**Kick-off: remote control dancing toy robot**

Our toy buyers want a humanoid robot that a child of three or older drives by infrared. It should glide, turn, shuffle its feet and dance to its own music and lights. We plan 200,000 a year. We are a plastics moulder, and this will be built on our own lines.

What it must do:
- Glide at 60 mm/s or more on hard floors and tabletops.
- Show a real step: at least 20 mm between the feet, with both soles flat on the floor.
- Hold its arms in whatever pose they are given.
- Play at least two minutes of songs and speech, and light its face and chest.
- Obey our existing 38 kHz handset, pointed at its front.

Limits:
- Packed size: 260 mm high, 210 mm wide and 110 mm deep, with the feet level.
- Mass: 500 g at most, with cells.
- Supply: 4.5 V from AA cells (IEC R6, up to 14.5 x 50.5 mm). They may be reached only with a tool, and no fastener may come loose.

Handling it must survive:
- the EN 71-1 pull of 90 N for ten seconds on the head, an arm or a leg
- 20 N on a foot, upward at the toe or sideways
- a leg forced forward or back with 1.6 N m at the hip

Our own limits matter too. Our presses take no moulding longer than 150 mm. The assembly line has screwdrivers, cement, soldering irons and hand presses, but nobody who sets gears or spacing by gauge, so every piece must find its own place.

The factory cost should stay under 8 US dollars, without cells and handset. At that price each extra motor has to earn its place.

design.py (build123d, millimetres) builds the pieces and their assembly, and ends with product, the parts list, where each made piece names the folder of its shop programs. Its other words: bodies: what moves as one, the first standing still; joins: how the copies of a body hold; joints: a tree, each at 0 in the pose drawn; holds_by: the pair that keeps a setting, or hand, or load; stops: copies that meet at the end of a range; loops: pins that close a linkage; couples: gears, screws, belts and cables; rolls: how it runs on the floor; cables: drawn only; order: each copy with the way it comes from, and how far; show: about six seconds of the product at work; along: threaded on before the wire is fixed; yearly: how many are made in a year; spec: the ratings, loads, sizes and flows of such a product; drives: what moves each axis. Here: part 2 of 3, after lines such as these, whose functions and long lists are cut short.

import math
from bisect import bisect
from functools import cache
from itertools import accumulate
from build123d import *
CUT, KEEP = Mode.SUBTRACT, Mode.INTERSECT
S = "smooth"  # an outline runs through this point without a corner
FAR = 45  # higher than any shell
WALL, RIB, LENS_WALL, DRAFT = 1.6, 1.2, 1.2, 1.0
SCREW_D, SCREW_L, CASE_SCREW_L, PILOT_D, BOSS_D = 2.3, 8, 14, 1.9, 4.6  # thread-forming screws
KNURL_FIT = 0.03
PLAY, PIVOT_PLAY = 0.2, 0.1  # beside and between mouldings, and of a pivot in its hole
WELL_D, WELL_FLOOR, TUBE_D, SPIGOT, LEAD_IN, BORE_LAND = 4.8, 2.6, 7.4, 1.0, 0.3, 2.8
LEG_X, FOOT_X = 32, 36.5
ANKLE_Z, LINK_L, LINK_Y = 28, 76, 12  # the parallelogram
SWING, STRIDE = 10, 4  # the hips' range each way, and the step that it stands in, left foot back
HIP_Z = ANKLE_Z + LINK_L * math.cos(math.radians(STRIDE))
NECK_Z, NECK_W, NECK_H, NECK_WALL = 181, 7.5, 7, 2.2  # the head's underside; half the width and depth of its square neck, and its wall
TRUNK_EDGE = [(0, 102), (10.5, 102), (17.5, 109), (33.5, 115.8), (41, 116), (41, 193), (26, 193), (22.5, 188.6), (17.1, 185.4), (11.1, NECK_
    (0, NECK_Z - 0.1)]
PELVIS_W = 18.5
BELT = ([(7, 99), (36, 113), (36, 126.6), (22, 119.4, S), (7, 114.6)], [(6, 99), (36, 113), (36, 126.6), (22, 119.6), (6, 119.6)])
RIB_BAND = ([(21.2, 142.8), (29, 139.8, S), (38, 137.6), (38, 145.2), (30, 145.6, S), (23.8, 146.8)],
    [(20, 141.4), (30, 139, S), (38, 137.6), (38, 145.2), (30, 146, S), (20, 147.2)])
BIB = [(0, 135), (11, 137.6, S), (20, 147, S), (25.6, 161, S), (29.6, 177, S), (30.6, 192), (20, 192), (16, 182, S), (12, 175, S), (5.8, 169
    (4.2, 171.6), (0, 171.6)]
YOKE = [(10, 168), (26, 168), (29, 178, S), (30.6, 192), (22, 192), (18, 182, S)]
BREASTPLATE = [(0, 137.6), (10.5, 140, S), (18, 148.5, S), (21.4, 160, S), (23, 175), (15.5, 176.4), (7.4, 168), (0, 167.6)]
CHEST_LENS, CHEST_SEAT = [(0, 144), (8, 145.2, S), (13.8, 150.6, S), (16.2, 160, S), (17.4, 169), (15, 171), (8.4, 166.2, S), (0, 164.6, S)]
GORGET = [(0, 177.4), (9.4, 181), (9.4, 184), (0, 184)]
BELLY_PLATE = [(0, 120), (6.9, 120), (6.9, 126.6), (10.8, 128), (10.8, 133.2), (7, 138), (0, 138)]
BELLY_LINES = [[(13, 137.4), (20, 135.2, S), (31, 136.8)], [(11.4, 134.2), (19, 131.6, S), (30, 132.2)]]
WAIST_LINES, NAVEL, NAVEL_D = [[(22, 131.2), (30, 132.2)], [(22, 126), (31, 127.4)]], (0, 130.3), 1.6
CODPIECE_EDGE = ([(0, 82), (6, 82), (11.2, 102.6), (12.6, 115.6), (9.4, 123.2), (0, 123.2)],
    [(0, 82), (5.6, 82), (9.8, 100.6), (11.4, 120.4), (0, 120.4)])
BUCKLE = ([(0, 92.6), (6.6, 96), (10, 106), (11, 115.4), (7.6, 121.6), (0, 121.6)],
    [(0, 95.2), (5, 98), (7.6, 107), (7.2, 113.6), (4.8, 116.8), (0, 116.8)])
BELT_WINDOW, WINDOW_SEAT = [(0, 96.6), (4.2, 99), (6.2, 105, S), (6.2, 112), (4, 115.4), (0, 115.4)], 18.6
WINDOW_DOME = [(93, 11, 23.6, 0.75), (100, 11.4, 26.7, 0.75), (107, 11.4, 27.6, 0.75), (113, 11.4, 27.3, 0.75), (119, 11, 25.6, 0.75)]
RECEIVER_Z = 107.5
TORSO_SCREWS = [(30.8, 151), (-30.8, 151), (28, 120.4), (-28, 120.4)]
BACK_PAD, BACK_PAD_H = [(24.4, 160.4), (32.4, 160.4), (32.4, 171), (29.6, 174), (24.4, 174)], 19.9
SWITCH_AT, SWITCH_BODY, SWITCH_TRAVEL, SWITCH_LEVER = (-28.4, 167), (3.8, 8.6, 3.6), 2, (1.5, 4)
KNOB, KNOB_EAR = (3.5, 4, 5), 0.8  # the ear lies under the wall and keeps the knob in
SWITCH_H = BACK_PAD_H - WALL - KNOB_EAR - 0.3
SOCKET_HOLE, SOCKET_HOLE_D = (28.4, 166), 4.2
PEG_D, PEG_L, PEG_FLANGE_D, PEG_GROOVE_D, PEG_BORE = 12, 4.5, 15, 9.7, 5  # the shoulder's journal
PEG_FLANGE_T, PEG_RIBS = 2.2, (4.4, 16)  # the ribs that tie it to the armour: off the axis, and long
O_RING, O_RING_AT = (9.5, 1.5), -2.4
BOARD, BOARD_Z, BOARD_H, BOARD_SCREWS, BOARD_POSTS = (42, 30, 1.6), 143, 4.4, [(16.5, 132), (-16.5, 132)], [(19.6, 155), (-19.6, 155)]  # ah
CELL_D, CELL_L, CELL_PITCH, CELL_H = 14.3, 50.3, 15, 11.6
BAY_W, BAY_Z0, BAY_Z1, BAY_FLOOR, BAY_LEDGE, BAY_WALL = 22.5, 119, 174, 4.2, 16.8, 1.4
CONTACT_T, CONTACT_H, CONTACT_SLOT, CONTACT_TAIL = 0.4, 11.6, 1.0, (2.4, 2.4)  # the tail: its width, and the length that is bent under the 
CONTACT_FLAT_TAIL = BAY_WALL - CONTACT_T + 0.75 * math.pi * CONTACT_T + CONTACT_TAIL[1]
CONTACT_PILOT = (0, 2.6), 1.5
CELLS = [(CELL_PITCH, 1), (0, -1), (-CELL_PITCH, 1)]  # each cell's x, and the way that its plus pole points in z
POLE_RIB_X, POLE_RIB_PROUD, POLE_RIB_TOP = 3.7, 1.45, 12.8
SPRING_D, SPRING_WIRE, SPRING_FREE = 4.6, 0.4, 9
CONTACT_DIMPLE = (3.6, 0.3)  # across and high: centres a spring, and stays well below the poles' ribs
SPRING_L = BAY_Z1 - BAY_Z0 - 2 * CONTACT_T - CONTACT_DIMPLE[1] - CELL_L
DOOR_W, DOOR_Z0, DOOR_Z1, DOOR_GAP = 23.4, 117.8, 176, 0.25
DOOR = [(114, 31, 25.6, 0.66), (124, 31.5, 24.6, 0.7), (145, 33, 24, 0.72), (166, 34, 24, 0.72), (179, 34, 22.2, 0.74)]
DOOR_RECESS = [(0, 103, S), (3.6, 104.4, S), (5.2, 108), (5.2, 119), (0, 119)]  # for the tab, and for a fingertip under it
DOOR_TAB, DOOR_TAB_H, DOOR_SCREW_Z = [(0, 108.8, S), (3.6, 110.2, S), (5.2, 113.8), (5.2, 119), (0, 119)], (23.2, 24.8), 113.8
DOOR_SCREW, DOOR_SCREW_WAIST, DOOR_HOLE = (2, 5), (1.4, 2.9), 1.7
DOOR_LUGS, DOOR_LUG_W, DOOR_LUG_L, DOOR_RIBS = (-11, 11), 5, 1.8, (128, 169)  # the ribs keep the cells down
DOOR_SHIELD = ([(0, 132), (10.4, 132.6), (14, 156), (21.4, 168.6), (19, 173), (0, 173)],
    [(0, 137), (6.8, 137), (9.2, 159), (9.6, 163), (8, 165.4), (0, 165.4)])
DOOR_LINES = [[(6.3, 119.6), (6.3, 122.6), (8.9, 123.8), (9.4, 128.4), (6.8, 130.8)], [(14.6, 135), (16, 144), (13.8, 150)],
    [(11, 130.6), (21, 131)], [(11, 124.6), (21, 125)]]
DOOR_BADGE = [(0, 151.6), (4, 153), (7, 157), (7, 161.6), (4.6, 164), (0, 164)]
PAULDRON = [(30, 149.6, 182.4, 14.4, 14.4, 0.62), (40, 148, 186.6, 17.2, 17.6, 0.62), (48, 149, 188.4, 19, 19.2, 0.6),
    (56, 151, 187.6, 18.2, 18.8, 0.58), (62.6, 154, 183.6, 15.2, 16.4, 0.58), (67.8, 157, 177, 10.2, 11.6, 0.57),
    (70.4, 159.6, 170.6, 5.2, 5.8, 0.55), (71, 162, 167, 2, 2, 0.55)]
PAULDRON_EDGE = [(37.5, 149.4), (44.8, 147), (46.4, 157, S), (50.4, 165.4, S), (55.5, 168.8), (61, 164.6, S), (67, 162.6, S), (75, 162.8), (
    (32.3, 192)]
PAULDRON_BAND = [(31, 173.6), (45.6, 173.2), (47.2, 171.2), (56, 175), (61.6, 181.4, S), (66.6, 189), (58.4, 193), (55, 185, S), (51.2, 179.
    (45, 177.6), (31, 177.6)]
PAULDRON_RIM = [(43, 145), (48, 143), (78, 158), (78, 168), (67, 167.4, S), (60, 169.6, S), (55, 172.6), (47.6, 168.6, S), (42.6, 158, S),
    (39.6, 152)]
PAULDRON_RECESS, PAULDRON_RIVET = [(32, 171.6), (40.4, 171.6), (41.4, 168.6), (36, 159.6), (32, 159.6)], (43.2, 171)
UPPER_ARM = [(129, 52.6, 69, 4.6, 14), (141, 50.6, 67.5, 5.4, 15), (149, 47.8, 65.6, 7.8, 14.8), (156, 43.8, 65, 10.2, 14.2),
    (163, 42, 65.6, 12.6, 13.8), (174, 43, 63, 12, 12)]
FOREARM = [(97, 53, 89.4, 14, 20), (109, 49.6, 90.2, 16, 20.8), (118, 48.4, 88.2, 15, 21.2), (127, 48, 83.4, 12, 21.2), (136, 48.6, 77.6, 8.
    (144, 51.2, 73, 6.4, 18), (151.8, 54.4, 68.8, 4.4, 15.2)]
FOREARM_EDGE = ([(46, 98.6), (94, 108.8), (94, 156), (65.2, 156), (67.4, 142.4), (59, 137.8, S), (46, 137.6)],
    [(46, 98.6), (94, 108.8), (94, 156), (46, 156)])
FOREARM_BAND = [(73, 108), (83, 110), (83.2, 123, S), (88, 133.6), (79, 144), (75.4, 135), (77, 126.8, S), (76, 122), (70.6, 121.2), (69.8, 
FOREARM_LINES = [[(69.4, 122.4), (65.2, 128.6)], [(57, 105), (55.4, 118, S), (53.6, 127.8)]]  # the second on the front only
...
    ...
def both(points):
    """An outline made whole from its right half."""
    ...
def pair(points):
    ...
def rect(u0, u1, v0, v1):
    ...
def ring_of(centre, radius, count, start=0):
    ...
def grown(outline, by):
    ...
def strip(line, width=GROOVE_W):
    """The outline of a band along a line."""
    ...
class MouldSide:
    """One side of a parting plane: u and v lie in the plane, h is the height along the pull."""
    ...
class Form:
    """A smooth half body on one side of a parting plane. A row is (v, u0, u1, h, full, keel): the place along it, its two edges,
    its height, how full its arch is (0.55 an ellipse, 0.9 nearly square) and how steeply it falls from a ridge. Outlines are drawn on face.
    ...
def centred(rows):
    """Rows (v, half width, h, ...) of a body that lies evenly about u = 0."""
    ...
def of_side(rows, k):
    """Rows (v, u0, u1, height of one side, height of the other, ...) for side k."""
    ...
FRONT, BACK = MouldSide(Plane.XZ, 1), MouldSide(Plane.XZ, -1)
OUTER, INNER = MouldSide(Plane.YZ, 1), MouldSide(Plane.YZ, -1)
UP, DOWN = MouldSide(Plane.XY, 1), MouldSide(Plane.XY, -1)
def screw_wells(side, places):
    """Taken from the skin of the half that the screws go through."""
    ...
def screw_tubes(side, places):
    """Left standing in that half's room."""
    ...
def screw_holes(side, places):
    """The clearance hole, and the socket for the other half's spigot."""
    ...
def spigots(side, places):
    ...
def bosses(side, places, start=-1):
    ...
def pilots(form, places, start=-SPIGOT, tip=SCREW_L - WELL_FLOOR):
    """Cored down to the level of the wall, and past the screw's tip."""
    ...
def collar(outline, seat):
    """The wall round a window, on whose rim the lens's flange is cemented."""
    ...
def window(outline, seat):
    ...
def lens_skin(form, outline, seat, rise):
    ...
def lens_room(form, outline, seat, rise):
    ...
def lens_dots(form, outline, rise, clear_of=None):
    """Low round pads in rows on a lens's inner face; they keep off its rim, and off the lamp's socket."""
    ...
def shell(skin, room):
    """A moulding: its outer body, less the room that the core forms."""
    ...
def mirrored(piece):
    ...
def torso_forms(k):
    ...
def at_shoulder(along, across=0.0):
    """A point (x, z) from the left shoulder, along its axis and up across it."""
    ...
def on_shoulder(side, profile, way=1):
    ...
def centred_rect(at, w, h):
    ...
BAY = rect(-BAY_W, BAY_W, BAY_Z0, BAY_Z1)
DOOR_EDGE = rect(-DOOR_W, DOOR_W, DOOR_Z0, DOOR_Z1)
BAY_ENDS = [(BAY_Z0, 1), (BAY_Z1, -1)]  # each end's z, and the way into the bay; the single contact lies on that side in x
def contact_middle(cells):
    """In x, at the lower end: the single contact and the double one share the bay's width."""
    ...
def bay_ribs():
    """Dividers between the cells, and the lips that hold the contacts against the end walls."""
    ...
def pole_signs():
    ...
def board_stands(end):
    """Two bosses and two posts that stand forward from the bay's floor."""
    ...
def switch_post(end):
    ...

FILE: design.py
@cache
def torso_skin(k):
    side, trunk, pelvis, codpiece = torso_forms(k)
    with BuildPart() as skin:
        add(trunk.solid())
        if side is FRONT:
            add(trunk.grooves([line for half in BELLY_LINES for line in pair(half)]), mode=CUT)
            add(trunk.plates([both(BELLY_PLATE)], 0.8, 0.6))
            add(side.post(NAVEL, NAVEL_D, trunk.height(NAVEL) + 0.2, trunk.height(NAVEL) + 1.2, 10), mode=CUT)
            add(trunk.plates([both(BIB)], 1.2))
            add(trunk.plates([both(GORGET)], 2.7, 1))
            add(trunk.plates([both(BREASTPLATE)], 2.7, 1.6))
        else:
            add(trunk.grooves([line for half in WAIST_LINES for line in pair(half)]), mode=CUT)
            add(trunk.plates(pair(YOKE), 1.2))
        add(trunk.plates(pair(RIB_BAND[k]), 0.9, 0.6))
        add(trunk.plates(pair(BELT[k]), 1.8))
        add(side.prism(both(TRUNK_EDGE)), mode=KEEP)
        add(pelvis.solid())
        add(codpiece.cut_to(both(CODPIECE_EDGE[k])))
        if side is FRONT:
            add(side.mound(both(BUCKLE[0]), 20.6, both(BUCKLE[1]), lambda z: 25.7 + (z - 106) * 0.04))
            add(spigots(side, TORSO_SCREWS) + [switch_post(0.3)])
        else:
            add([side.pocket(pad, BACK_PAD_H, 4) for pad in pair(BACK_PAD)])
            add(side.pocket(rect(-DOOR_W, DOOR_W, DOOR_Z0 + 3, 150), BAY_LEDGE + 1.6, 4, grow=1.3))
            add(side.pocket(DOOR_EDGE, BAY_LEDGE), mode=CUT)
            add(side.pocket(BAY, BAY_FLOOR, BAY_LEDGE + 1, draft=0.6), mode=CUT)
            add(bay_ribs())
            add(pole_signs() + [side.pocket(both(DOOR_RECESS), DOOR_TAB_H[0])], mode=CUT)
            add(screw_wells(side, TORSO_SCREWS), mode=CUT)
            add(board_stands(0.3))
    return skin.part


def pelvis_notches(side, z, r, reach, start):
    """A round-ended notch from the seam into each side of the pelvis, from this x outward."""
    flare = tan(DRAFT) * (reach + 1)
    spots = [side.at(start, z + up, h) for up, h in ((-r - flare, -1), (-r, reach + 0.1), (0, reach + r), (r, reach + 0.1), (r + flare, -1))]
    section = Wire([Edge.make_line(*spots[:2]), Edge.make_three_point_arc(*spots[1:4]), Edge.make_line(*spots[3:]),
        Edge.make_line(spots[4], spots[0])])
    notch = Solid.extrude(Face(section), (PELVIS_W + 1 - start, 0, 0))
    return [notch, notch.mirror(Plane.YZ)]


@cache
def torso_room(k):
    side, trunk, pelvis, codpiece = torso_forms(k)
    bearing = [at_shoulder(a, b) for a, b in ((0.3 - PEG_L, -9.5), (3, -9.5), (3, 9.5), (0.3 - PEG_L, 9.5))]
    bore = [(-PEG_L - 1, 0), (-PEG_L - 1, PEG_D / 2 + 0.1), (1, PEG_D / 2 + 0.1), (1, 0)]
    slot, tongue = KNOB[1] + SWITCH_TRAVEL + 0.6, centred_rect((0, HIP_Z), *CARRIER_TONGUE[:2])
    with BuildPart() as room:
        add(trunk.cut_to(both(TRUNK_EDGE), -WALL))
        add(pelvis.solid(-WALL))
        add(codpiece.cut_to(both(CODPIECE_EDGE[k]), -WALL))
        add([side.pocket(block, -1, draft=0.6) for block in pair(bearing) + pair(rect(*BULKHEAD, 80, HIP_Z - 2.6))], mode=CUT)
        add([on_shoulder(side, bore, way) for way in (1, -1)])
        add(side.prism(rect(-NECK_W - 0.1, NECK_W + 0.1, NECK_Z - 4, NECK_Z + 1), 0, NECK_H + 0.1))
        if side is FRONT:
            for outline, seat in ((both(CHEST_LENS), CHEST_SEAT), (both(BELT_WINDOW), WINDOW_SEAT)):
                add(collar(outline, seat), mode=CUT)
                add(window(outline, seat))
            add(bosses(side, TORSO_SCREWS) + [switch_post(FAR)], mode=CUT)
            add([side.pocket(pad, -1, draft=0.6) for pad in pair(rect(HIP_SEAT_X, PELVIS_W, HIP_Z - STOP_R, HIP_Z))], mode=CUT)
            add(pilots(trunk, TORSO_SCREWS))
        else:
            add(side.pocket(BAY, BAY_FLOOR - BAY_WALL, grow=1.5, draft=0.6), mode=CUT)
            add(board_stands(BAY_FLOOR), mode=CUT)
            add([side.post(at, PILOT_D, -BOARD_H, SCREW_L - BOARD_H - BOARD[2] + 0.6, -0.6) for at in BOARD_SCREWS])
            add(side.pocket(DOOR_EDGE, BAY_LEDGE - BAY_WALL, grow=1.2, draft=0.6), mode=CUT)
            add(side.pocket(both(DOOR_RECESS), DOOR_TAB_H[0] - 1.4, grow=RIB), mode=CUT)
            add([side.prism(rect(x - DOOR_LUG_W / 2 - 0.4, x + DOOR_LUG_W / 2 + 0.4, DOOR_Z1 - 0.45, DOOR_Z1 + DOOR_LUG_L + 0.4), 0, BAY_LEDGE + 1.4,
                draft=0.6) for x in DOOR_LUGS])
            add([side.prism(centred_rect((way * contact_middle(cells), end + way * CONTACT_SLOT / 2), CONTACT_TAIL[0] + 0.3, CONTACT_SLOT + 0.1), 2,
                BAY_FLOOR + 0.2) for end, way in BAY_ENDS for cells in (1, 2)])
            # the door's nut, and the socket for the carrier's tongue, with a gap for its rib
            add([side.post((0, DOOR_SCREW_Z), 7, DOOR_TAB_H[0] - 3.6), side.pocket(tongue, CARRIER_TONGUE[2] - 3.6, grow=1.3, draft=0.6)], mode=CUT)
            add(side.prism(ring_of((0, DOOR_SCREW_Z), 2.06 / cos(30), 6), DOOR_TAB_H[0] - 1.6, 18, draft=0))
            add([side.post((0, DOOR_SCREW_Z), 2.3, 19, 26, 0), side.pocket(tongue, CARRIER_TONGUE[2] + 0.1, 16, grow=0.02, draft=0.6),
                side.pocket(centred_rect((0, HIP_Z + 2), CARRIER_RIB + 2 * PLAY, 4), NUT_STOP[1] + PLAY, 16, draft=0.6)])
            # the switch's seat and slot, and the hole opposite
            add(side.pocket(centred_rect(SWITCH_AT, *SWITCH_BODY[:2]), SWITCH_H - 3, grow=3, draft=0.6), mode=CUT)
            add(side.pocket(centred_rect(SWITCH_AT, *SWITCH_BODY[:2]), SWITCH_H, 9, grow=0.05, draft=0.6))
            add(side.pocket(centred_rect((SWITCH_AT[0] + KNOB_EAR, SWITCH_AT[1]), KNOB[0] + 0.4, slot + 0.3), BACK_PAD_H - WALL, 9, draft=0.6))
            add(side.pocket(centred_rect(SWITCH_AT, KNOB[0] + PLAY, slot), BACK_PAD_H + 2, SWITCH_H - 0.2, draft=0.6))
            add([side.pocket(BACK_PAD, BACK_PAD_H - WALL, 9, grow=-WALL), side.post(SOCKET_HOLE, SOCKET_HOLE_D, 22, 17.5)])
            add(screw_tubes(side, TORSO_SCREWS), mode=CUT)
            add(screw_holes(side, TORSO_SCREWS))
        # for the carrier's tube, with the wires and the link's hub behind it; and for the leg's stop
        add(pelvis_notches(side, HIP_Z, CARRIER_TUBE_D / 2 + 0.1, LINK_Y * k, CARRIER_HUB))
        add(pelvis_notches(side, HIP_Z - STOP_R + 0.1, TUBE_D / 2 + 0.35, STOP_R * sin(SWING) - 0.25, BULKHEAD[1] + 1))
    return room.part


def make_torso_front():
    return shell(torso_skin(0), torso_room(0))


def make_torso_rear():
    return shell(torso_skin(1), torso_room(1))


def chest_lens_skin():
    return lens_skin(torso_forms(0)[1], both(CHEST_LENS), CHEST_SEAT, 3.7)


def chest_lens_room():
    with BuildPart() as room:
        add(lens_room(torso_forms(0)[1], both(CHEST_LENS), CHEST_SEAT, 3.7))
        add(lens_dots(torso_forms(0)[1], both(CHEST_LENS), 3.7), mode=CUT)
    return room.part


def make_chest_lens():
    return shell(chest_lens_skin(), chest_lens_room())


def belt_window_skin():
    return lens_skin(Form(FRONT, centred(WINDOW_DOME), 8), both(BELT_WINDOW), WINDOW_SEAT, 0)


def belt_window_room():
    with BuildPart() as room:
        add(lens_room(Form(FRONT, centred(WINDOW_DOME), 8), both(BELT_WINDOW), WINDOW_SEAT, 0))
        for z in (RECEIVER_Z - 4.2, RECEIVER_Z + 4.2):  # ribs that hold the receiver
            add(FRONT.pocket(centred_rect((0, z), 14, RIB), WINDOW_SEAT, draft=0.6), mode=CUT)
        # and a stop on either side of it
        add([FRONT.pocket(stop, WINDOW_SEAT, draft=0.6) for stop in pair(rect(2.6, 7, RECEIVER_Z - RIB / 2, RECEIVER_Z + RIB / 2))], mode=CUT)
    return room.part


def make_belt_window():
    return shell(belt_window_skin(), belt_window_room())


@cache
def door_form():
    return Form(BACK, centred(DOOR), 8)


def shield_height(z):
    return 26.6 + (z - 137) * 0.08


@cache
def door_skin():
    door, (base, top) = door_form(), map(both, DOOR_SHIELD)
    with BuildPart() as skin:
        add((door.solid() & BACK.prism(DOOR_EDGE, BAY_LEDGE, grow=-DOOR_GAP, draft=0.6)).solids())
        add(door.grooves([line for half in DOOR_LINES for line in pair(half)]), mode=CUT)
        add(BACK.mound(base, 20.6, top, shield_height))
        add(BACK.mound(both(DOOR_BADGE), 27.2, grown(both(DOOR_BADGE), -0.8), lambda z: shield_height(z) + 0.5))
        add(BACK.post((0, 158), 6, shield_height(158), draft=15), mode=CUT)
        add(BACK.prism(both(DOOR_TAB), BAY_LEDGE, DOOR_TAB_H[1], grow=-0.15))
        add([BACK.prism(centred_rect((x, DOOR_Z1), DOOR_LUG_W, 2 * DOOR_LUG_L), BAY_LEDGE, BAY_LEDGE + 1.2) for x in DOOR_LUGS])
    return skin.part


@cache
def door_room():
    door, (base, top) = door_form(), (grown(both(o), -0.8) for o in DOOR_SHIELD)
    with BuildPart() as room:
        add((door.solid(-WALL) & BACK.prism(DOOR_EDGE, BAY_LEDGE, grow=-DOOR_GAP - RIB, draft=0.6)).solids())
        add(BACK.mound(base, 19, top, lambda z: shield_height(z) - WALL))
        add([BACK.pocket(centred_rect((0, z), 2 * DOOR_W, 1), CELL_H + CELL_D / 2 + 0.5, draft=0.6) for z in DOOR_RIBS], mode=CUT)
        add(BACK.prism(rect(-7, 7, 100, DOOR_Z0 + DOOR_GAP + 0.1), BAY_LEDGE, DOOR_TAB_H[0], draft=0.6))
        add(BACK.post((0, DOOR_SCREW_Z), DOOR_HOLE, 20, 28, 0))
    return room.part


def make_battery_door():
    return shell(door_skin(), door_room())


def make_switch_knob():
    w, length, high = KNOB
    with BuildPart() as part:
        with BuildSketch():
            Rectangle(w, length)
        extrude(amount=high, taper=0.6)
        chamfer(part.faces().sort_by(Axis.Z)[-1].edges(), 0.3)
        with BuildSketch(), Locations((-w / 2, 0)):
            Rectangle(2 * KNOB_EAR, length - 0.6)
        extrude(amount=KNOB_EAR)
        with BuildSketch():
            Rectangle(SWITCH_LEVER[0] - 0.04, SWITCH_LEVER[0] - 0.04)  # snug on the switch's lever
        extrude(amount=SWITCH_LEVER[1] - 0.15, mode=CUT)
    return part.part


def contact_axes(cells):
    """Where the axes of its cells meet a plate, in x from the plate's middle."""
    return [x - contact_middle(cells) for x, _ in (CELLS[:1] if cells == 1 else CELLS[1:])]


def contact_outline(cells, tail):
    """Corners (x, y, radius) of a plate for one cell or two, with slots for the poles' ribs and a tail of this length through the bay's floor."""
    half, axes = cells * CELL_PITCH / 2 - 0.65, contact_axes(cells)
    slots = [(x + off, RIB / 2 + PLAY, POLE_RIB_TOP - BAY_FLOOR + 0.3, 0.4) for x in axes for off in (POLE_RIB_X, -POLE_RIB_X)]
    edge = [corner for x, w, end, radius in sorted([*slots, (0, CONTACT_TAIL[0] / 2, -tail, 0)])
        for corner in ((x - w, 0, 0), (x - w, end, radius), (x + w, end, radius), (x + w, 0, 0))]
    return [(-half, 0, 0.5), *edge, (half, 0, 0.5), (half, CONTACT_H, 1.5), (-half, CONTACT_H, 1.5)]


def contact(cells, bent=True):
    """The tail is bent under the floor after fitting; the wires are soldered to it."""
    t, (w, leg), straight = CONTACT_T, CONTACT_TAIL, BAY_WALL - CONTACT_T
    corners = contact_outline(cells, straight if bent else CONTACT_FLAT_TAIL)
    with BuildPart() as part:
        with BuildSketch() as plate:
            Polygon(*[p[:2] for p in corners], align=None)
            for x, y, radius in (corner for corner in corners if corner[2]):
                fillet(plate.vertices().sort_by_distance((x, y, 0))[0], radius)
            with Locations(CONTACT_PILOT[0]):
                Circle(CONTACT_PILOT[1] / 2, mode=CUT)
        extrude(amount=t)
        dimples, (dimple_d, dimple_h) = [(x, CELL_H - BAY_FLOOR) for x in contact_axes(cells)], CONTACT_DIMPLE
        add([UP.post(at, dimple_d, t, t + dimple_h, -45) for at in dimples])
        add([UP.post(at, dimple_d - t, 0, dimple_h, -45) for at in dimples], mode=CUT)  # pressed in from behind
        if bent:
            with BuildSketch(Plane.YZ), Locations((-straight, 2 * t)):
                Circle(2 * t)
                Circle(t, mode=CUT)
                Rectangle(2 * t, 2 * t, align=(Align.MAX, Align.MAX), mode=KEEP)
                with Locations((-t, 0)):
                    Rectangle(t, leg, align=(Align.MAX, Align.MIN))
            extrude(amount=w / 2, both=True)
    return part.part


def make_single_contact():
    return contact(1)


def make_double_contact():
    return contact(2)


def make_cell_spring():
    with BuildPart() as part:
        with BuildSketch():
            Circle(SPRING_D / 2)
            Circle(SPRING_D / 2 - SPRING_WIRE, mode=CUT)
        extrude(amount=SPRING_L)
    return part.part

# ---------------------------------------------------------------- arms


@cache
def arm_forms(k):
    side = (FRONT, BACK)[k]
    across = MouldSide(Plane((0, 0, 0), x_dir=(0, 0, 1), z_dir=(0, 1, 0)), -side.sign)
    wrist = MouldSide(Plane(side.at(*WRIST, 0), x_dir=(cos(WRIST_TILT), 0, sin(WRIST_TILT)), z_dir=side.plane.z_dir), side.sign)
    limbs = [Form(side, of_side(rows, k), 14) for rows in (UPPER_ARM, FOREARM, FINGERS, THUMB)]
    return side, Form(across, of_side(PAULDRON, k), 16, side), *limbs, Form(wrist, of_side(CUFF, k), 3)


def shoulder_peg():
    """From its flange to the armour: the journal, with a groove for the friction ring."""
    r, root, half = PEG_D / 2, PEG_GROOVE_D / 2, 0.95
    return [(-PEG_L - PEG_FLANGE_T - 0.2, 0), (-PEG_L - PEG_FLANGE_T, PEG_FLANGE_D / 2), (-PEG_L - 0.1, PEG_FLANGE_D / 2), (-PEG_L, r),
        (O_RING_AT - half - 0.05, r), (O_RING_AT - half, root), (O_RING_AT + half, root), (O_RING_AT + half + 0.05, r), (1, r), (1, 0)]


@cache
def arm_skin(k):
    side, pauldron, upper, fore, fingers, thumb, cuff = arm_forms(k)
    rivet = pauldron.height(PAULDRON_RIVET)
    with BuildPart() as armour:
        add(pauldron.solid())
        add(pauldron.plates([PAULDRON_RIM], 0.8, 1))
        add(pauldron.plates([PAULDRON_BAND], 1.1, 0.6))
        add(pauldron.sunk([PAULDRON_RECESS], 0.5), mode=CUT)
        add(side.post(PAULDRON_RIVET, 2, rivet + 0.6, rivet - 1, 10))
        add(side.post(PAULDRON_RIVET, 0.8, rivet + 0.3, rivet + 1, 10), mode=CUT)
        add(side.prism(PAULDRON_EDGE), mode=KEEP)
    with BuildPart() as gauntlet:
        add(fore.solid())
        add(fore.grooves(FOREARM_LINES if side is FRONT else FOREARM_LINES[:1]), mode=CUT)
        if side is FRONT:
            add(fore.plates([grown(ELBOW_CUP, 1.6)], 0.3, 0.4))
        add(fore.plates([FOREARM_BAND, ELBOW_CUP] if side is FRONT else [FOREARM_BAND], 0.7, 0.6))
        add(side.prism(FOREARM_EDGE[k]), mode=KEEP)
    with BuildPart() as hand:
        add(fingers.solid())
        add(fingers.grooves(FINGER_LINES), mode=CUT)
        add(fingers.plates([KNUCKLE_BAND], 0.7, 0.6))
        add(thumb.solid().cut(*thumb.grooves([THUMB_LINE])))
    with BuildPart() as skin:
        add(armour.part)
        add(on_shoulder(side, shoulder_peg()))
        add(upper.solid())
        add(gauntlet.part)
        add(cuff.solid())
        add(hand.part)
        add(spigots(side, ARM_SCREWS) if side is FRONT else screw_wells(side, ARM_SCREWS), mode=Mode.ADD if side is FRONT else CUT)
    return skin.part


@cache
def arm_room(k):
    side, pauldron, upper, fore, fingers, thumb, cuff = arm_forms(k)
    with BuildPart() as room:
        add(pauldron.cut_to(PAULDRON_EDGE, -WALL))
        add(on_shoulder(side, [(-PEG_L - 3, 0), (-PEG_L - 3, PEG_BORE / 2), (4, PEG_BORE / 2), (4, 0)]))
        add(upper.solid(-WALL))
        add(fore.cut_to(FOREARM_EDGE[k], -WALL))
        add(cuff.solid(-WALL))
        add(fingers.solid(-WALL))
        add(thumb.solid(-WALL))
        for across in (PEG_RIBS[0], -PEG_RIBS[0]):
            add(side.pocket(strip([at_shoulder(0, across), at_shoulder(PEG_RIBS[1], across)], RIB), -1, draft=0.6), mode=CUT)
        if side is FRONT:
            add(bosses(side, ARM_SCREWS), mode=CUT)
            add([hole for form, at in zip((pauldron, upper, fore), ARM_SCREWS) for hole in pilots(form, [at])])
        else:
            add(screw_tubes(side, ARM_SCREWS), mode=CUT)
            add(screw_holes(side, ARM_SCREWS))
    return room.part


@cache
def make_left_arm_front():
    return shell(arm_skin(0), arm_room(0))


@cache
def make_left_arm_rear():
    return shell(arm_skin(1), arm_room(1))


def make_right_arm_front():
    return mirrored(make_left_arm_front())


def make_right_arm_rear():
    return mirrored(make_left_arm_rear())


# ---------------------------------------------------------------- legs

ANKLE, HIP = (0, ANKLE_Z), (0, ANKLE_Z + LINK_L)


@cache
def leg_form(k):
    side = (OUTER, INNER)[k]
    return side, Form(side, of_side(LEG, k), 28)


def disc(at, d):
    points = ring_of(at, d / 2, 12, 90)
    return [points[0], *((*p, S) for p in points[1:6]), points[6], *((*p, S) for p in points[7:])]


def knee_disc(side, top):
    """A barrel with a toothed ring on its end."""
    corners = [ring_of(KNEE, r, KNEE_TEETH, turn) for r, turn in ((4, -12), (5, -8), (5, 8), (4, 12))]
    teeth = [p for tooth in zip(*corners) for p in tooth]
    with BuildPart() as knee:
        add(side.post(KNEE, KNEE_D, top, 5, 5))
        add(side.prism(teeth, top - 0.2, top + 0.7, draft=8))
        add(side.post(KNEE, 5.4, top + 0.2, top + 1, 8), mode=CUT)
        add(side.post(KNEE, 2.4, top + 0.7, top, 8))
    return knee.part


@cache
def leg_skin(k):
    side, leg = leg_form(k)
    with BuildPart() as skin:
        add(leg.solid())
        add(leg.grooves([THIGH_LINE[k]]), mode=CUT)
        add(leg.plates(HEM_BANDS + [KNEE_BAND], 0.5, 0.6))
        add(leg.grooves([KNEE_LINE], 0.5), mode=CUT)
        add(leg.plates([UPPER_SHIN[k]], 0.7, 0.6))
        add(leg.plates([SHIN_STRIP[k]], 1.1))
        if side is OUTER:
            add(leg.framed(THIGH_PANEL), mode=CUT)
            add(leg.plates([disc(at, d) for at, d in SHIN_DOTS], 1.6, 0.3))
            add(leg.sunk([rect(*VENT_Y, z, z + 1.1) for z in (VENT_Z + VENT_PITCH * n for n in range(VENT_SLOTS))], -0.4), mode=CUT)
        else:
            add([side.post(HIP, 8, HIP_BOSS, 8, 5), side.post(LEG_SCREWS[2], TUBE_D, STOP_H, 8)])
        add(leg.plates([KNEE_PLATE], 1.6, 1.2))
        for outline, rise, face in ((KNEE_GEM, 2.6, FRONT), (SHIN_PLATE, 1.4, FRONT), (CALF_PLATE, 1.4, BACK)):
            add(leg.plates([both(outline)], rise, 0.6, face))
        add(knee_disc(side, KNEE_H[k]))
        add(side.prism(HEM[k]), mode=KEEP)
        if side is OUTER:
            add(spigots(side, LEG_SCREWS))
        else:
            add(side.pocket(THIGH_WINDOW, -1), mode=CUT)
            add(screw_wells(side, LEG_SCREWS), mode=CUT)
    return skin.part


@cache
def leg_room(k):
    side, leg = leg_form(k)
    way = side.sign
    pad = way * (FOOT_X - LEG_X) + ANKLE_PAD + PLAY
    (pin_d, pin_l), (head_d, head_h) = ANKLE_PIN, HIP_HEAD
    with BuildPart() as room:
        add(leg.solid(-WALL))
        add(side.post(KNEE, KNEE_D - 2 * WALL, KNEE_H[k] - WALL, 5, 5))
        add(side.post(ANKLE, pin_d + 2 * WALL, pad), mode=CUT)
        add(side.pocket(rect(-0.5, 0.5, HIP[1] - 20, HIP[1]), 2, draft=0.6), mode=CUT)  # ties the hip's boss to the screw's
        if side is OUTER:
            # sockets steady the ankle pin's end and the hip pin's head
            add(side.bore(ANKLE, pin_d + PIVOT_PLAY / 2, pad, ANKLE_PIN_X + pin_l - LEG_X + LEAD_IN))
            add(bosses(side, LEG_SCREWS) + [side.post(HIP, head_d + PLAY + 2 * RIB, -1)], mode=CUT)
            add([side.post(HIP, head_d + PLAY, head_h + PLAY, -1, 0.6), *(side.post(HIP, HIP_PIN_D + 1, leg.height(HIP), 0) & leg.solid(-WALL)).solids()])
            add(pilots(leg, LEG_SCREWS))
        else:
            # both pins are pressed home in this half while it lies open: the ankle pin to its hole's floor, the hip pin to its head
            add([side.post(HIP, HIP_NECK_D + 2 * WALL, -1), *(side.post(at, 2.2, 1) for at in WIRE_POSTS)], mode=CUT)
            add([side.bore(ANKLE, pin_d - KNURL_FIT, pad, LEG_X - ANKLE_PIN_X, 0.6), side.bore(HIP, HIP_NECK_D - KNURL_FIT, 0, HIP_BOSS, 0.6)])
            add(screw_tubes(side, LEG_SCREWS), mode=CUT)
            add(screw_holes(side, LEG_SCREWS))
    return room.part


@cache
def make_left_leg_outer():
    return shell(leg_skin(0), leg_room(0))


@cache
def make_left_leg_inner():
    return shell(leg_skin(1), leg_room(1))


def make_right_leg_outer():
    return mirrored(make_left_leg_outer())


def make_right_leg_inner():
    return mirrored(make_left_leg_inner())


# ---------------------------------------------------------------- feet

ROLLER_AT, LINK_FOOT = (ROLLER_Y, ROLLER_D / 2), (LINK_Y, ANKLE_Z)
EYE_X = [x - FOOT_X for x in LINK_X]  # the link's two faces from the foot's seam


@cache
def foot_form(k):
    side = (OUTER, INNER)[k]
    return side, Form(side, FOOT, 14)


@cache
def foot_body(k):
    """The outside, alike on both sides of the seam."""
    if k:
        return foot_body(0).mirror(Plane.YZ)
    side, foot = foot_form(0)
    nub, nub_d, nub_h = HEEL_NUB
    with BuildPart() as body:
        add(foot.solid())
        add(foot.grooves(FOOT_LINES), mode=CUT)
        add(foot.plates([TOE_CAP, HEEL_RIM], 0.6, 0.5))
        add(foot.grooves(TOE_LINES, 0.55), mode=CUT)
        add(side.pocket(rect(-50, 50, -5, SOLE_Z + 0.05), -1, draft=1.5), mode=CUT)
        add(side.pocket(HEEL_FLAT, -1), mode=CUT)
        add(side.prism(rect(*HEEL_SKID[:3], SOLE_Z + 1), 0, HEEL_SKID[3]))
        add([side.post(nub, nub_d, nub_h, 19, 5), side.post(ANKLE, ANKLE_PIN[0] + 2 * WALL, ANKLE_PAD, 11.6, 8)])
    return body.part


@cache
def foot_skin(k):
    side = foot_form(k)[0]
    with BuildPart() as skin:
        add(foot_body(k))
        add(side.post(ROLLER_AT, ROLLER_BOSS_D, ROLLER_FACE + ROLLER_JOURNAL[1] + RIB, 0))
        if side is OUTER:
            add(spigots(side, FOOT_SCREWS))
            add(side.post(LINK_FOOT, LINK_BOSS_D - 0.3, EYE_X[1] + PLAY, 0.3))  # reaches over the seam to the link's eye
        else:
            add(side.post(LINK_FOOT, LINK_BOSS_D, LINK_PIN_END + WALL, 12.6, 8))  # the floor of the link pin's seat
            add(screw_wells(side, FOOT_SCREWS), mode=CUT)
    return skin.part


@cache
def foot_room(k):
    side, foot = foot_form(k)
    (peg, peg_d, peg_h), cradle = CASE_PEG, MOTOR_CAN[0] / 2 + 0.2 + CASE_WALL
    link_face, (toe, toe_z) = PLAY - EYE_X[0], FOOT_SCREWS[0]
    reach = (FOOT_TOP - ANKLE_Z) * tan(1.5 * SWING) + LINK_W / 2 + 0.3
    with BuildPart() as room:
        add(foot.solid(-WALL))
        add(side.pocket(HEEL_FLAT, -1, grow=WALL), mode=CUT)  # the wall follows the heel's flat
        # windows in the sole for the rollers, the gear case and the wheels, and in the top for the wires
        add(side.prism(rect(ROLLER_Y - 5.6, ROLLER_Y + 5.6, 0, 6), 0, ROLLER_FACE))
        add(side.prism(rect(MOTOR_Y - 6, AXLE_AT[0], 0, 6), 0, 10))
        add(side.prism(rect(AXLE_AT[0] - 9.8, AXLE_AT[0] + 9.8, 0, 6.2), 0, WHEEL_X[1] + 0.6))
        add(side.prism(rect(-5, -1, FOOT_TOP - 4, FOOT_TOP + 1), 0, 2.4))
        # sockets for the gear case, and bearings for the rollers and the ankle pin
        add([side.post(peg, peg_d + 2.6, cradle + 0.1), side.post(CROWN_AT, 7.4, CASE_BOSS - 1.2), side.post(ROLLER_AT, ROLLER_BOSS_D, ROLLER_FACE),
            side.post(ANKLE, ANKLE_PIN[0] + 2 * WALL, 9)], mode=CUT)
        add([side.post(peg, peg_d + PIVOT_PLAY, peg_h + 0.1, cradle), side.post(CROWN_AT, CASE_SPIGOT + PIVOT_PLAY, CASE_BOSS + 0.1, 7)])
        add([side.post(at, 3.2, 18.6, 7) for at in (peg, CROWN_AT)])
        add([side.bore(ROLLER_AT, ROLLER_JOURNAL[0] + 0.15, ROLLER_FACE, ROLLER_FACE + ROLLER_JOURNAL[1]),
            side.bore(ANKLE, ANKLE_PIN[0] + PIVOT_PLAY, 9, ANKLE_PAD, 0.6)])
        if side is OUTER:
            # the link pin's outer socket, ribbed to the top of the foot
            add([side.post(LINK_FOOT, LINK_BOSS_D, -1, draft=0.6), side.pocket(centred_rect((LINK_Y, FOOT_TOP), RIB, 12), -1, draft=0.6)], mode=CUT)
            add([side.bore(LINK_FOOT, LINK_PIN[0] + PIVOT_PLAY / 2, EYE_X[1] + PLAY, LINK_PIN[1] - LINK_PIN_END + PLAY, 0.6),
                side.post(LINK_FOOT, LINK_PIN[0] - 1.1, foot.height(LINK_FOOT) - WALL, EYE_X[1] + 1, 0.6)])
            add(bosses(side, FOOT_SCREWS), mode=CUT)
            add(pilots(foot, FOOT_SCREWS))
        else:
            add(side.prism(rect(LINK_Y - reach, LINK_Y + reach, FOOT_TOP - 4, FOOT_TOP + 1), 0, link_face, draft=0.6))  # for the link, also when it is bent
            add(side.post(LINK_FOOT, LINK_BOSS_D + 0.6, link_face), mode=CUT)
            add(side.bore(LINK_FOOT, LINK_PIN[0] + PIVOT_PLAY / 2, link_face, LINK_PIN_END, 0.6))
            add(screw_tubes(side, FOOT_SCREWS), mode=CUT)
            add(side.post(AXLE_AT, WHEEL_D + 2 * TYRE_GAP, WHEEL_X[0] + TYRE_W + PLAY, 0, 0.6))  # hollows the heel's tube for the tyre
            add(side.pocket(rect(toe - 3.3, toe + 3.3, 0, toe_z), -1), mode=CUT)  # ties the toe's tube to the sole
            add(screw_holes(side, FOOT_SCREWS))
    return room.part


@cache
def make_left_foot_outer():
    return shell(foot_skin(0), foot_room(0))


@cache
def make_left_foot_inner():
    return shell(foot_skin(1), foot_room(1))


def make_right_foot_outer():
    return mirrored(make_left_foot_outer())


def make_right_foot_inner():
    return mirrored(make_left_foot_inner())


# ---------------------------------------------------------------- hips


def make_leg_link():
    """The rear bar of the parallelogram; x is measured from the robot's middle, and the lever works the rocker.
    When both legs are forced the same way, the blade springs until the hips' stops take the load."""
    (x0, x1), r = LINK_X, LINK_HUB_D / 2
    with BuildPart() as part:
        with BuildSketch():
            Polygon(*rect(CARRIER_HUB + PLAY, x1, 0, r), align=None)
        revolve(axis=Axis.X)
        with BuildSketch(Plane.YZ.offset(x0)):
            Rectangle(LINK_W, LINK_L, align=(Align.CENTER, Align.MAX))
            with Locations((0, -LINK_L)):
                Circle(LINK_EYE_D / 2)
        extrude(amount=x1 - x0)
        with BuildSketch(Plane((LEVER_X, 0, 2))):
            Ellipse(LEVER_ROOT[0] / 2, LEVER_ROOT[1] / 2)
        with BuildSketch(Plane((LEVER_X, 0, LEVER_L - 1))):
            Circle(LEVER_NECK / 2)
        loft()
        with Locations((LEVER_X, 0, LEVER_L)):
            Sphere(LEVER_BALL / 2)
        add(link_cores(), mode=CUT)
    return part.part


def link_cores():
    """The bore of the hub, and the eye."""
    return [OUTER.bore((0, 0), LINK_SHAFT[0] + PIVOT_PLAY, CARRIER_HUB + PLAY, LINK_X[1]), OUTER.bore((0, -LINK_L), LINK_PIN[0] + PIVOT_PLAY, *LINK_X)]


def carrier_cores(side):
    """A hip pin's bearing; and from one side the seat of the link shaft's barrel, from the other the hole in the step that stops it."""
    barrel_d, barrel_l = LINK_BARREL
    shaft = (barrel_d - KNURL_FIT, CARRIER_HUB, -barrel_l / 2) if side is OUTER else (LINK_SHAFT[0] + PIVOT_PLAY, CARRIER_HUB, barrel_l / 2)
    return [side.bore((0, 0), HIP_PIN_D + PIVOT_PLAY, CARRIER_END, CARRIER_WINDOW[0] - 1), side.bore((LINK_Y, 0), *shaft)]


def make_hip_carrier():
    """A frame between the torso's halves, about the middle of the hip axis. Its tongue lies in the torso's back and keeps it from pitching."""
    (half, front, back), (tongue_w, tongue_t, tongue_end), (finger, nut, top) = CARRIER_WINDOW, CARRIER_TONGUE, NUT_STOP
    shoulder, post_top = (LEVER_L + end for end in (ROCKER_HUB[0] - END_FLOAT, ROCKER_HUB[1]))
    with BuildPart() as part:
        with BuildSketch() as frame:
            Polygon(*rect(0.4 - CARRIER_HUB, CARRIER_HUB - 0.4, front - 2, LINK_Y), align=None)
            fillet(frame.vertices().group_by(Axis.Y)[0], 1)
        extrude(amount=CARRIER_T / 2, both=True, taper=DRAFT)
        add(OUTER.post((0, 0), CARRIER_TUBE_D, -CARRIER_END, CARRIER_END, 0))
        add([side.pocket(rect(-half, half, front, back), 0, CARRIER_TUBE_D, draft=0.6) for side in (UP, DOWN)], mode=CUT)
        add(OUTER.post((LINK_Y, 0), LINK_HUB_D, -CARRIER_HUB, CARRIER_HUB, 0))
        with BuildSketch():
            Polygon(*rect(-tongue_w / 2, tongue_w / 2, LINK_Y, tongue_end), align=None)
        extrude(amount=tongue_t / 2, both=True)
        add([UP.post((0, LINK_Y), ROCKER_POST + 1.6, shoulder, 0), UP.post((0, LINK_Y), ROCKER_POST, shoulder, post_top - LEAD_IN, 0),
            UP.post((0, LINK_Y), ROCKER_POST, post_top - LEAD_IN, post_top, -45)])
        add([UP.prism(rect(-CARRIER_RIB / 2, CARRIER_RIB / 2, start, nut), 0, end, draft=0.6) for start, end in ((LINK_Y, shoulder - 0.4), (finger, top))])
        add(UP.post((0, LINK_Y), 2.2, LINK_HUB_D / 2, post_top), mode=CUT)
        add(carrier_cores(OUTER) + carrier_cores(INNER), mode=CUT)
    return part.part


def make_rocker():
    """A closed eye at each end takes a link's lever and keeps the link on its shaft. The hub runs under the cell bay, which keeps it on its post."""
    eye, swept = LEVER_BALL + PIVOT_PLAY, math.hypot(LEVER_X, LEVER_L * sin(SWING)) - LEVER_X
    with BuildPart() as part:
        with BuildSketch():
            SlotOverall(2 * LEVER_X + ROCKER_W, ROCKER_W)
            with Locations((LEVER_X + swept / 2, 0), (-LEVER_X - swept / 2, 0)):
                SlotOverall(eye + swept + 2 * PLAY, eye, mode=CUT)
        extrude(amount=ROCKER_T / 2, both=True)
        add([UP.post((0, 0), ROCKER_W - 0.6, end, 0) for end in ROCKER_HUB])
        add(UP.bore((0, 0), ROCKER_POST + PIVOT_PLAY, *ROCKER_HUB), mode=CUT)
    return part.part


def turned(profile):
    """A body of revolution about z, from points (radius, z)."""
    with BuildPart() as part:
        with BuildSketch(Plane.XZ):
            Polygon(*profile, align=None)
        revolve(axis=Axis.Z)
    return part.part


def stepped_profile(start, *steps):
    """A pin from z = start upward, in steps (diameter, end), with both ends chamfered."""
    corners = []
    for d, end in steps:
        corners += [(d / 2, start), (d / 2, end)]
        start = end
    (r0, z0), *middle, (r1, z1) = corners
    return [(0, z0), (r0 - LEAD_IN, z0), (r0, z0 + LEAD_IN), *middle, (r1, z1 - LEAD_IN), (r1 - LEAD_IN, z1), (0, z1)]


def rod_profile(d, length):
    return stepped_profile(0, (d, length))


CLIP_Z = CARRIER_WINDOW[0] - PLAY - LEG_X  # on the hip pin, whose head stands on z = 0: the clip's face toward the carrier's bearing
HIP_PIN_BLANK = stepped_profile(-HIP_PIN_L, (HIP_PIN_D, -HIP_BOSS), (HIP_NECK_D, 0), HIP_HEAD)
LINK_SHAFT_PROFILE = stepped_profile(-LINK_SHAFT[1] / 2, (LINK_SHAFT[0], -LINK_BARREL[1] / 2), (LINK_BARREL[0], LINK_BARREL[1] / 2),
    (LINK_SHAFT[0], LINK_SHAFT[1] / 2))
STUB_JOURNAL = COMPOUND_L + 2 * END_FLOAT
STUB_PIN_PROFILE = stepped_profile(-STUB_JOURNAL - STUB_TIP[1], (STUB_TIP[0], -STUB_JOURNAL), (SHAFT_D, 0), STUB_HEAD)
AXLE_END, ROLLER_AXLE_L = WHEEL_X[1] - HUB_FLOOR, 2 * (ROLLER_X[1] - HUB_FLOOR)
# From end to end: a wheel's seat, a journal, the collar, the gear's seat, a journal, a wheel's seat
DRIVE_AXLE_PROFILE = stepped_profile(-AXLE_END, (SHAFT_D, -WHEEL_X[0]), (AXLE_JOURNAL, AXLE_GEAR_X[2] - AXLE_COLLAR[1]), (AXLE_COLLAR[0], AXLE_GEAR_X[2]),
    (AXLE_SEAT, AXLE_GEAR_X[0]), (AXLE_JOURNAL, WHEEL_X[0]), (SHAFT_D, AXLE_END))


def make_hip_pin():
    root, width = CLIP_GROOVE
    with BuildPart() as part:
        add(turned(HIP_PIN_BLANK))
        add(turned(rect(root / 2, HIP_PIN_D, CLIP_Z - width, CLIP_Z)), mode=CUT)
    return part.part


def make_stub_pin():
    return turned(STUB_PIN_PROFILE)


def make_link_shaft():
    return turned(LINK_SHAFT_PROFILE)


def make_ankle_pin():
    return turned(rod_profile(*ANKLE_PIN))


def make_drive_axle():
    return turned(DRIVE_AXLE_PROFILE)


def make_roller_axle():
    return turned(rod_profile(SHAFT_D, ROLLER_AXLE_L))


# ---------------------------------------------------------------- foot drive


def bearing_to(a, b):
    return math.degrees(math.atan2(b[1] - a[1], b[0] - a[0]))


def next_gear(at, angle):
    return at[0] + SPUR_CENTRES * cos(angle), at[1] + SPUR_CENTRES * sin(angle)


# The second gear stands under the line from the crown gear to the third, at its centre distance from both
THIRD_AT = next_gear(AXLE_AT, THIRD_BEARING)
SECOND_AT = next_gear(CROWN_AT, bearing_to(CROWN_AT, THIRD_AT) - math.degrees(math.acos(math.dist(CROWN_AT, THIRD_AT) / 2 / SPUR_CENTRES)))
PRESSED, RUNNING = SHAFT_D - KNURL_FIT, SHAFT_D + PIVOT_PLAY


def half_tooth(teeth, shift, r):
    """Half the angle that an involute tooth takes up at radius r, in radians."""
    involute = lambda a: math.tan(a) - a
    pitch = MODULE * teeth / 2
    thickness = MODULE * (math.pi / 2 + 2 * shift * tan(20)) - BACKLASH
    return thickness / 2 / pitch + involute(math.radians(20)) - involute(math.acos(min(pitch * cos(20) / r, 1)))


def spur(teeth, shift=0.0):
    """A gear's face, with a tooth on +x."""
    pitch = MODULE * teeth / 2
    root, tip = pitch + MODULE * (shift - 1.25), pitch + MODULE * min(ADDENDUM + shift, PINION_ADDENDUM)
    start = max(root + 0.1, pitch * cos(20))
    flank = [(r, half_tooth(teeth, shift, r)) for r in (root, start, (start + tip) / 2, tip)]
    edges = []
    for k in range(teeth):
        spot = lambda r, a: Vector(r * math.cos(2 * math.pi * k / teeth + a), r * math.sin(2 * math.pi * k / teeth + a))
        up, down = [spot(r, -a) for r, a in flank], [spot(r, a) for r, a in flank[::-1]]
        edges += [Edge.make_line(*up[:2]), Edge.make_three_point_arc(*up[1:]), Edge.make_line(up[3], down[0]), Edge.make_three_point_arc(*down[:3]),
            Edge.make_line(*down[2:])]
        edges.append(Edge.make_line(down[3], spot(root, 2 * math.pi / teeth - flank[0][1])))
    return Face(Wire(edges))


def crown_tooth():
    """At each radius a rack tooth that rolls on the motor's pinion; z is measured from the pinion's axis."""
    sections = []
    for r in CROWN_R:
        rolling = r * PINION_TEETH / CROWN_TEETH
        slope = math.tan(math.acos(MODULE * PINION_TEETH / 2 * cos(20) / rolling))
        half = math.pi * r / CROWN_TEETH - rolling * half_tooth(PINION_TEETH, PINION_SHIFT, rolling) - BACKLASH
        sections.append(Wire.make_polygon([(r, way * (half - slope * (z + rolling)), z)
            for way, z in ((-1, CROWN_X[2] - 0.05), (1, CROWN_X[2] - 0.05), (1, CROWN_X[3]), (-1, CROWN_X[3]))]))
    return Solid.make_loft(sections, ruled=True)


def make_motor_pinion():
    with BuildPart() as part:
        extrude(spur(PINION_TEETH, PINION_SHIFT), PINION_Y[1] - PINION_Y[0], dir=(0, 0, 1))
        add(UP.bore((0, 0), PRESSED, 0, MOTOR_SHAFT_L - PINION_Y[0]), mode=CUT)
    return part.part


def make_crown_gear():
    hub, back, roots, _, end = CROWN_X
    step = end - COMPOUND_FACE - 0.6
    with BuildPart() as part:
        add(UP.post((0, 0), 2 * CROWN_R[1] + 0.3, back, roots, 0))
        add(UP.post((0, 0), 4.4, hub, back, 0))
        with PolarLocations(0, CROWN_TEETH):
            add(crown_tooth())
        add(UP.post((0, 0), 6, step, roots))
        extrude(spur(PINION_TEETH, PINION_SHIFT).moved(Pos(0, 0, step)), end - step, dir=(0, 0, 1))
        add(UP.bore((0, 0), RUNNING, end, hub), mode=CUT)
    return part.part


def make_compound_gear():
    with BuildPart() as part:
        extrude(spur(SPUR_TEETH), COMPOUND_FACE, dir=(0, 0, 1))
        extrude(spur(PINION_TEETH, PINION_SHIFT), COMPOUND_L, dir=(0, 0, 1))
        add(UP.bore((0, 0), RUNNING, COMPOUND_L, 0), mode=CUT)
    return part.part

def make_axle_gear():
    """Its hub is pressed up to the axle's collar."""
    face, length = (AXLE_GEAR_X[0] - x for x in AXLE_GEAR_X[1:])
    with BuildPart() as part:
        extrude(spur(SPUR_TEETH), face, dir=(0, 0, 1))
        add(UP.post((0, 0), AXLE_SEAT + 2.6, length, 0))
        add(UP.bore((0, 0), AXLE_SEAT - KNURL_FIT, length, 0), mode=CUT)
    return part.part


def rim_profile(r):
    """The rim from side to side, with the ring round its middle that keeps the tyre on."""
    mid = TYRE_W / 2
    return [(r - 0.04, 0), (r, mid - 0.9), (r + TYRE_RING, mid - 0.4), (r + TYRE_RING, mid + 0.4), (r, mid + 0.9), (r - 0.04, 2 * mid)]


def blind_bore(width):
    """From the middle of its floor to its mouth on z = 0."""
    return [(0, width - HUB_FLOOR), (PRESSED / 2, width - HUB_FLOOR), (PRESSED / 2, LEAD_IN), (PRESSED / 2 + LEAD_IN, 0)]


def make_drive_wheel():
    """A web on z = 0, a rim for the tyre, and a hub."""
    r, width = WHEEL_RIM_D / 2, WHEEL_X[1] - WHEEL_X[0]
    return turned([*blind_bore(width), *rim_profile(r), (r - 1.2, TYRE_W), (r - 1.3, 1.3), (2.4, 1.3), (2.3, width), (0, width)])


def make_tyre():
    r, width, edge = WHEEL_D / 2, TYRE_W, TYRE_EDGE
    return turned([(r - edge, 0), (r, edge), (r, width - edge), (r - edge, width), *rim_profile((WHEEL_RIM_D - TYRE_STRETCH) / 2)[::-1]])


def make_roller():
    """Its own journal runs in the foot."""
    r, width, (d, length) = ROLLER_D / 2, ROLLER_X[1] - ROLLER_X[0], ROLLER_JOURNAL
    return turned([*blind_bore(width), (r - 0.3, 0), (r, width / 2), (r - 0.3, width), (d / 2, width), (d / 2, width + length - LEAD_IN),
        (d / 2 - LEAD_IN, width + length), (0, width + length)])


SPUR_ROOM = MODULE * (SPUR_TEETH + 2 * ADDENDUM) + 2 * GEAR_GAP
GEAR_ROOMS = [(CROWN_AT, 2 * CROWN_R[1] + 1), *((at, SPUR_ROOM) for at in (SECOND_AT, THIRD_AT, AXLE_AT))]


def about_motor(y0, y1, half):
    return rect(MOTOR_Y + y0, MOTOR_Y + y1, MOTOR_Z - half, MOTOR_Z + half)


@cache
def case_skin(k):
    side, top = (OUTER, INNER)[k], CASE_ROOM + CASE_WALL
    (across, flats, length), (peg, peg_d, peg_h) = MOTOR_CAN, CASE_PEG
    cradle = across / 2 + 0.2 + CASE_WALL
    with BuildPart() as skin:
        add([side.post(at, d + 2 * CASE_WALL, top, 0) for at, d in GEAR_ROOMS] + [side.post(at, 5.2, (CASE_SCREW_L - top + 0.5, top)[k], 0)
            for at in CASE_SCREWS])
        add(side.prism(about_motor(0, 7, 4.8), 0, 4.8))
        add(side.prism(about_motor(-length - 0.3 - CASE_WALL, 0.2 + CASE_WALL, 6.5), 0, cradle, draft=0.6))
        add(side.prism(about_motor(-5, 0.2 + CASE_WALL, flats / 2 + 0.15 + CASE_WALL), 0, 7.4, draft=0.6))
        add([side.post(at, d, end, top - 0.5) for at, d, end in ((CROWN_AT, CASE_SPIGOT, CASE_BOSS), (THIRD_AT, 4.4, THIRD_SHAFT_L / 2 + CASE_WALL),
            (AXLE_AT, 5.2, WHEEL_X[0] - 0.15))] + [side.post(peg, peg_d, peg_h, cradle - 0.5)])
        if side is OUTER:
            add(side.post(SECOND_AT, 4.4, CASE_BOSS, top - 0.5))
    return skin.part


@cache
def case_room(k):
    side, depth, (across, flats, length) = (OUTER, INNER)[k], CASE_ROOM, MOTOR_CAN
    (front, _), (rear, _) = MOTOR_BOSSES
    with BuildPart() as room:
        add([side.post(at, d, depth, 0) for at, d in GEAR_ROOMS])
        add(side.prism(about_motor(-length - 0.2, 0.2, flats / 2 + 0.15), 0, across / 2 + 0.2, draft=0.6))
        add([side.lathe([(0, 0), (0, r), (long, r), (long, 0)], (MOTOR_Y + y, MOTOR_Z), (1, 0))
            for y, long, r in ((-1, 8, front / 2 + 0.03), (-length - 3, 4, rear / 2 + 0.03))])
        # a boss on each side keeps the third gear in its place
        boss = (THIRD_X, COMPOUND_L - THIRD_X)[k] + END_FLOAT
        if side is OUTER:
            add(side.post(THIRD_AT, 4.4, boss).cut(side.post(SECOND_AT, SPUR_ROOM, depth, 0)), mode=CUT)
            add(side.bore(SECOND_AT, STUB_TIP[0] - KNURL_FIT, depth, depth + STUB_TIP[1]))
        else:
            add([side.post(THIRD_AT, 4.4, boss), side.post((CROWN_AT[0] - CROWN_R[0] + 0.4, MOTOR_Z), 2.6, CROWN_PAD, depth + 0.5, 10)], mode=CUT)
        add([side.bore(CROWN_AT, SHAFT_D + PIVOT_PLAY / 2, depth, CROWN_SHAFT_L / 2 + PLAY), side.bore(AXLE_AT, AXLE_JOURNAL + PIVOT_PLAY, depth, 12),
            side.post(THIRD_AT, SHAFT_D + PIVOT_PLAY / 2, THIRD_SHAFT_L / 2 + PLAY, 0, 0)])
        add([side.post(at, (PILOT_D - 0.1, SCREW_D + PLAY)[k], 9, 0, (0.6, 0.3)[k]) for at in CASE_SCREWS])
    return room.part


def make_gear_case():
    return shell(case_skin(0), case_room(0))


def make_gear_case_lid():
    return shell(case_skin(1), case_room(1))


# ---------------------------------------------------------------- main board and bought parts

ON_BASE = (Align.CENTER, Align.CENTER, Align.MIN)


def pin_row(count, pitch):
    return [((k - (count - 1) / 2) * pitch, 0) for k in range(count)]


BOARD_HOLES = [(x, z - BOARD_Z) for x, z in BOARD_SCREWS]


def make_main_board():
    with BuildPart() as part:
        with BuildSketch():
            RectangleRounded(*BOARD[:2], BOARD_CORNER)
            with Locations(BOARD_HOLES):
                Circle(2.7 / 2, mode=CUT)
            for at, count, pitch, d in [(at, count, PLUG_PITCH, 0.75) for at, count in PLUGS.values()] + [(at, 2, LAMP_PITCH, 0.9)
                for at in (CHEST_LAMP, GLOW_LAMP)]:
                with Locations(at), Locations(pin_row(count, pitch)):
                    Circle(d / 2, mode=CUT)
        extrude(amount=BOARD[2])
    return part.part


def pan_screw(d, length, head_d, head_h, point):
    with BuildPart() as part:
        with BuildSketch(Plane.XZ):
            Polygon((0, head_h), (head_d / 3, head_h), (head_d / 2, 0.55 * head_h), (head_d / 2, 0), (d / 2, 0), (d / 2, point - length),
                (max(d / 2 - point / 2, 0.2), -length), (0, -length), align=None)
        revolve(axis=Axis.Z)
        with BuildSketch(Plane.XY.offset(head_h)):
            Rectangle(0.55 * head_d, 0.5)
            Rectangle(0.5, 0.55 * head_d)
        extrude(amount=-0.6 * head_h, mode=CUT)
    return part.part


def make_screw():
    return pan_screw(SCREW_D, SCREW_L, 4.4, 1.9, 1.8)


def make_case_screw():
    return pan_screw(SCREW_D, CASE_SCREW_L, 4.4, 1.9, 1.8)


def make_door_screw():
    waist_d, waist_l = DOOR_SCREW_WAIST
    with BuildPart() as part:
        add(pan_screw(*DOOR_SCREW, 4, 1.6, 0.3))
        add(turned(rect(waist_d / 2, DOOR_SCREW[0], -waist_l, 0)), mode=CUT)
    return part.part


def make_door_nut():
    with BuildPart() as part:
        with BuildSketch():
            RegularPolygon(2, 6, major_radius=False)
            Circle(1, mode=CUT)
        extrude(amount=1.6)
    return part.part


def make_crown_shaft():
    return turned(rod_profile(SHAFT_D, CROWN_SHAFT_L))


def make_third_shaft():
    return turned(rod_profile(SHAFT_D, THIRD_SHAFT_L))


def make_link_pin():
    return turned(rod_profile(*LINK_PIN))


def make_hip_clip():
    """It opens toward -y."""
    with BuildPart() as part:
        with BuildSketch():
            Circle(CLIP_D / 2)
            Circle(CLIP_GROOVE[0] / 2, mode=CUT)
            Polygon(*both([(0, 0), (1.35, 0), (1.35, -1.4), (1.5, -CLIP_D / 2), (0, -CLIP_D / 2)]), align=None, mode=CUT)
        extrude(amount=CLIP_T)
    return part.part


def make_friction_ring():
    with BuildPart() as part:
        Torus(sum(O_RING) / 2, O_RING[1] / 2)
    return part.part


def make_cell():
    with BuildPart() as part:
        Cylinder(CELL_D / 2, CELL_L - 1.2, align=ON_BASE)
        chamfer(part.edges().filter_by(GeomType.CIRCLE), 0.4)
        Cylinder(2.55, CELL_L, align=ON_BASE)
    return part.part


MOTOR_TAGS = [(x, MOTOR_CAN[1] / 2 + 0.6, 2.2 - MOTOR_CAN[2]) for x in (-3.4, 3.4)]


def make_motor():
    """Its front face is z = 0, and the solder tags stand on the upper flat."""
    (across, flats, length), (front, rear) = MOTOR_CAN, MOTOR_BOSSES
    with BuildPart() as part:
        with BuildSketch():
            Circle(across / 2)
            Rectangle(across, flats, mode=KEEP)
        extrude(amount=-length)
        add([UP.post((0, 0), front[0], 0, front[1], 0), DOWN.post((0, 0), rear[0], length, length + rear[1], 0)])
        with Locations(MOTOR_TAGS):
            Box(0.4, 1.4, 2)
        add([UP.post((0, 0), SHAFT_D + 0.05, -length, 2, 0), DOWN.post((0, 0), 13, 3, length - 6, 0)], mode=CUT)
    return part.part


def make_motor_rotor():
    with BuildPart() as part:
        add([UP.post((0, 0), SHAFT_D, 0.1 - MOTOR_CAN[2], MOTOR_SHAFT_L, 0), DOWN.post((0, 0), 12.4, 3.1, MOTOR_CAN[2] - 6.1, 0)])
    return part.part


def make_motor_capacitor():
    """Lies on the motor between its tags."""
    with BuildPart() as part:
        Cylinder(1.9, 1.4, align=ON_BASE)
        with Locations((0, 0, 0.7)):
            Box(2 * MOTOR_TAGS[1][0] - 0.4, 0.5, 0.5)
    return part.part
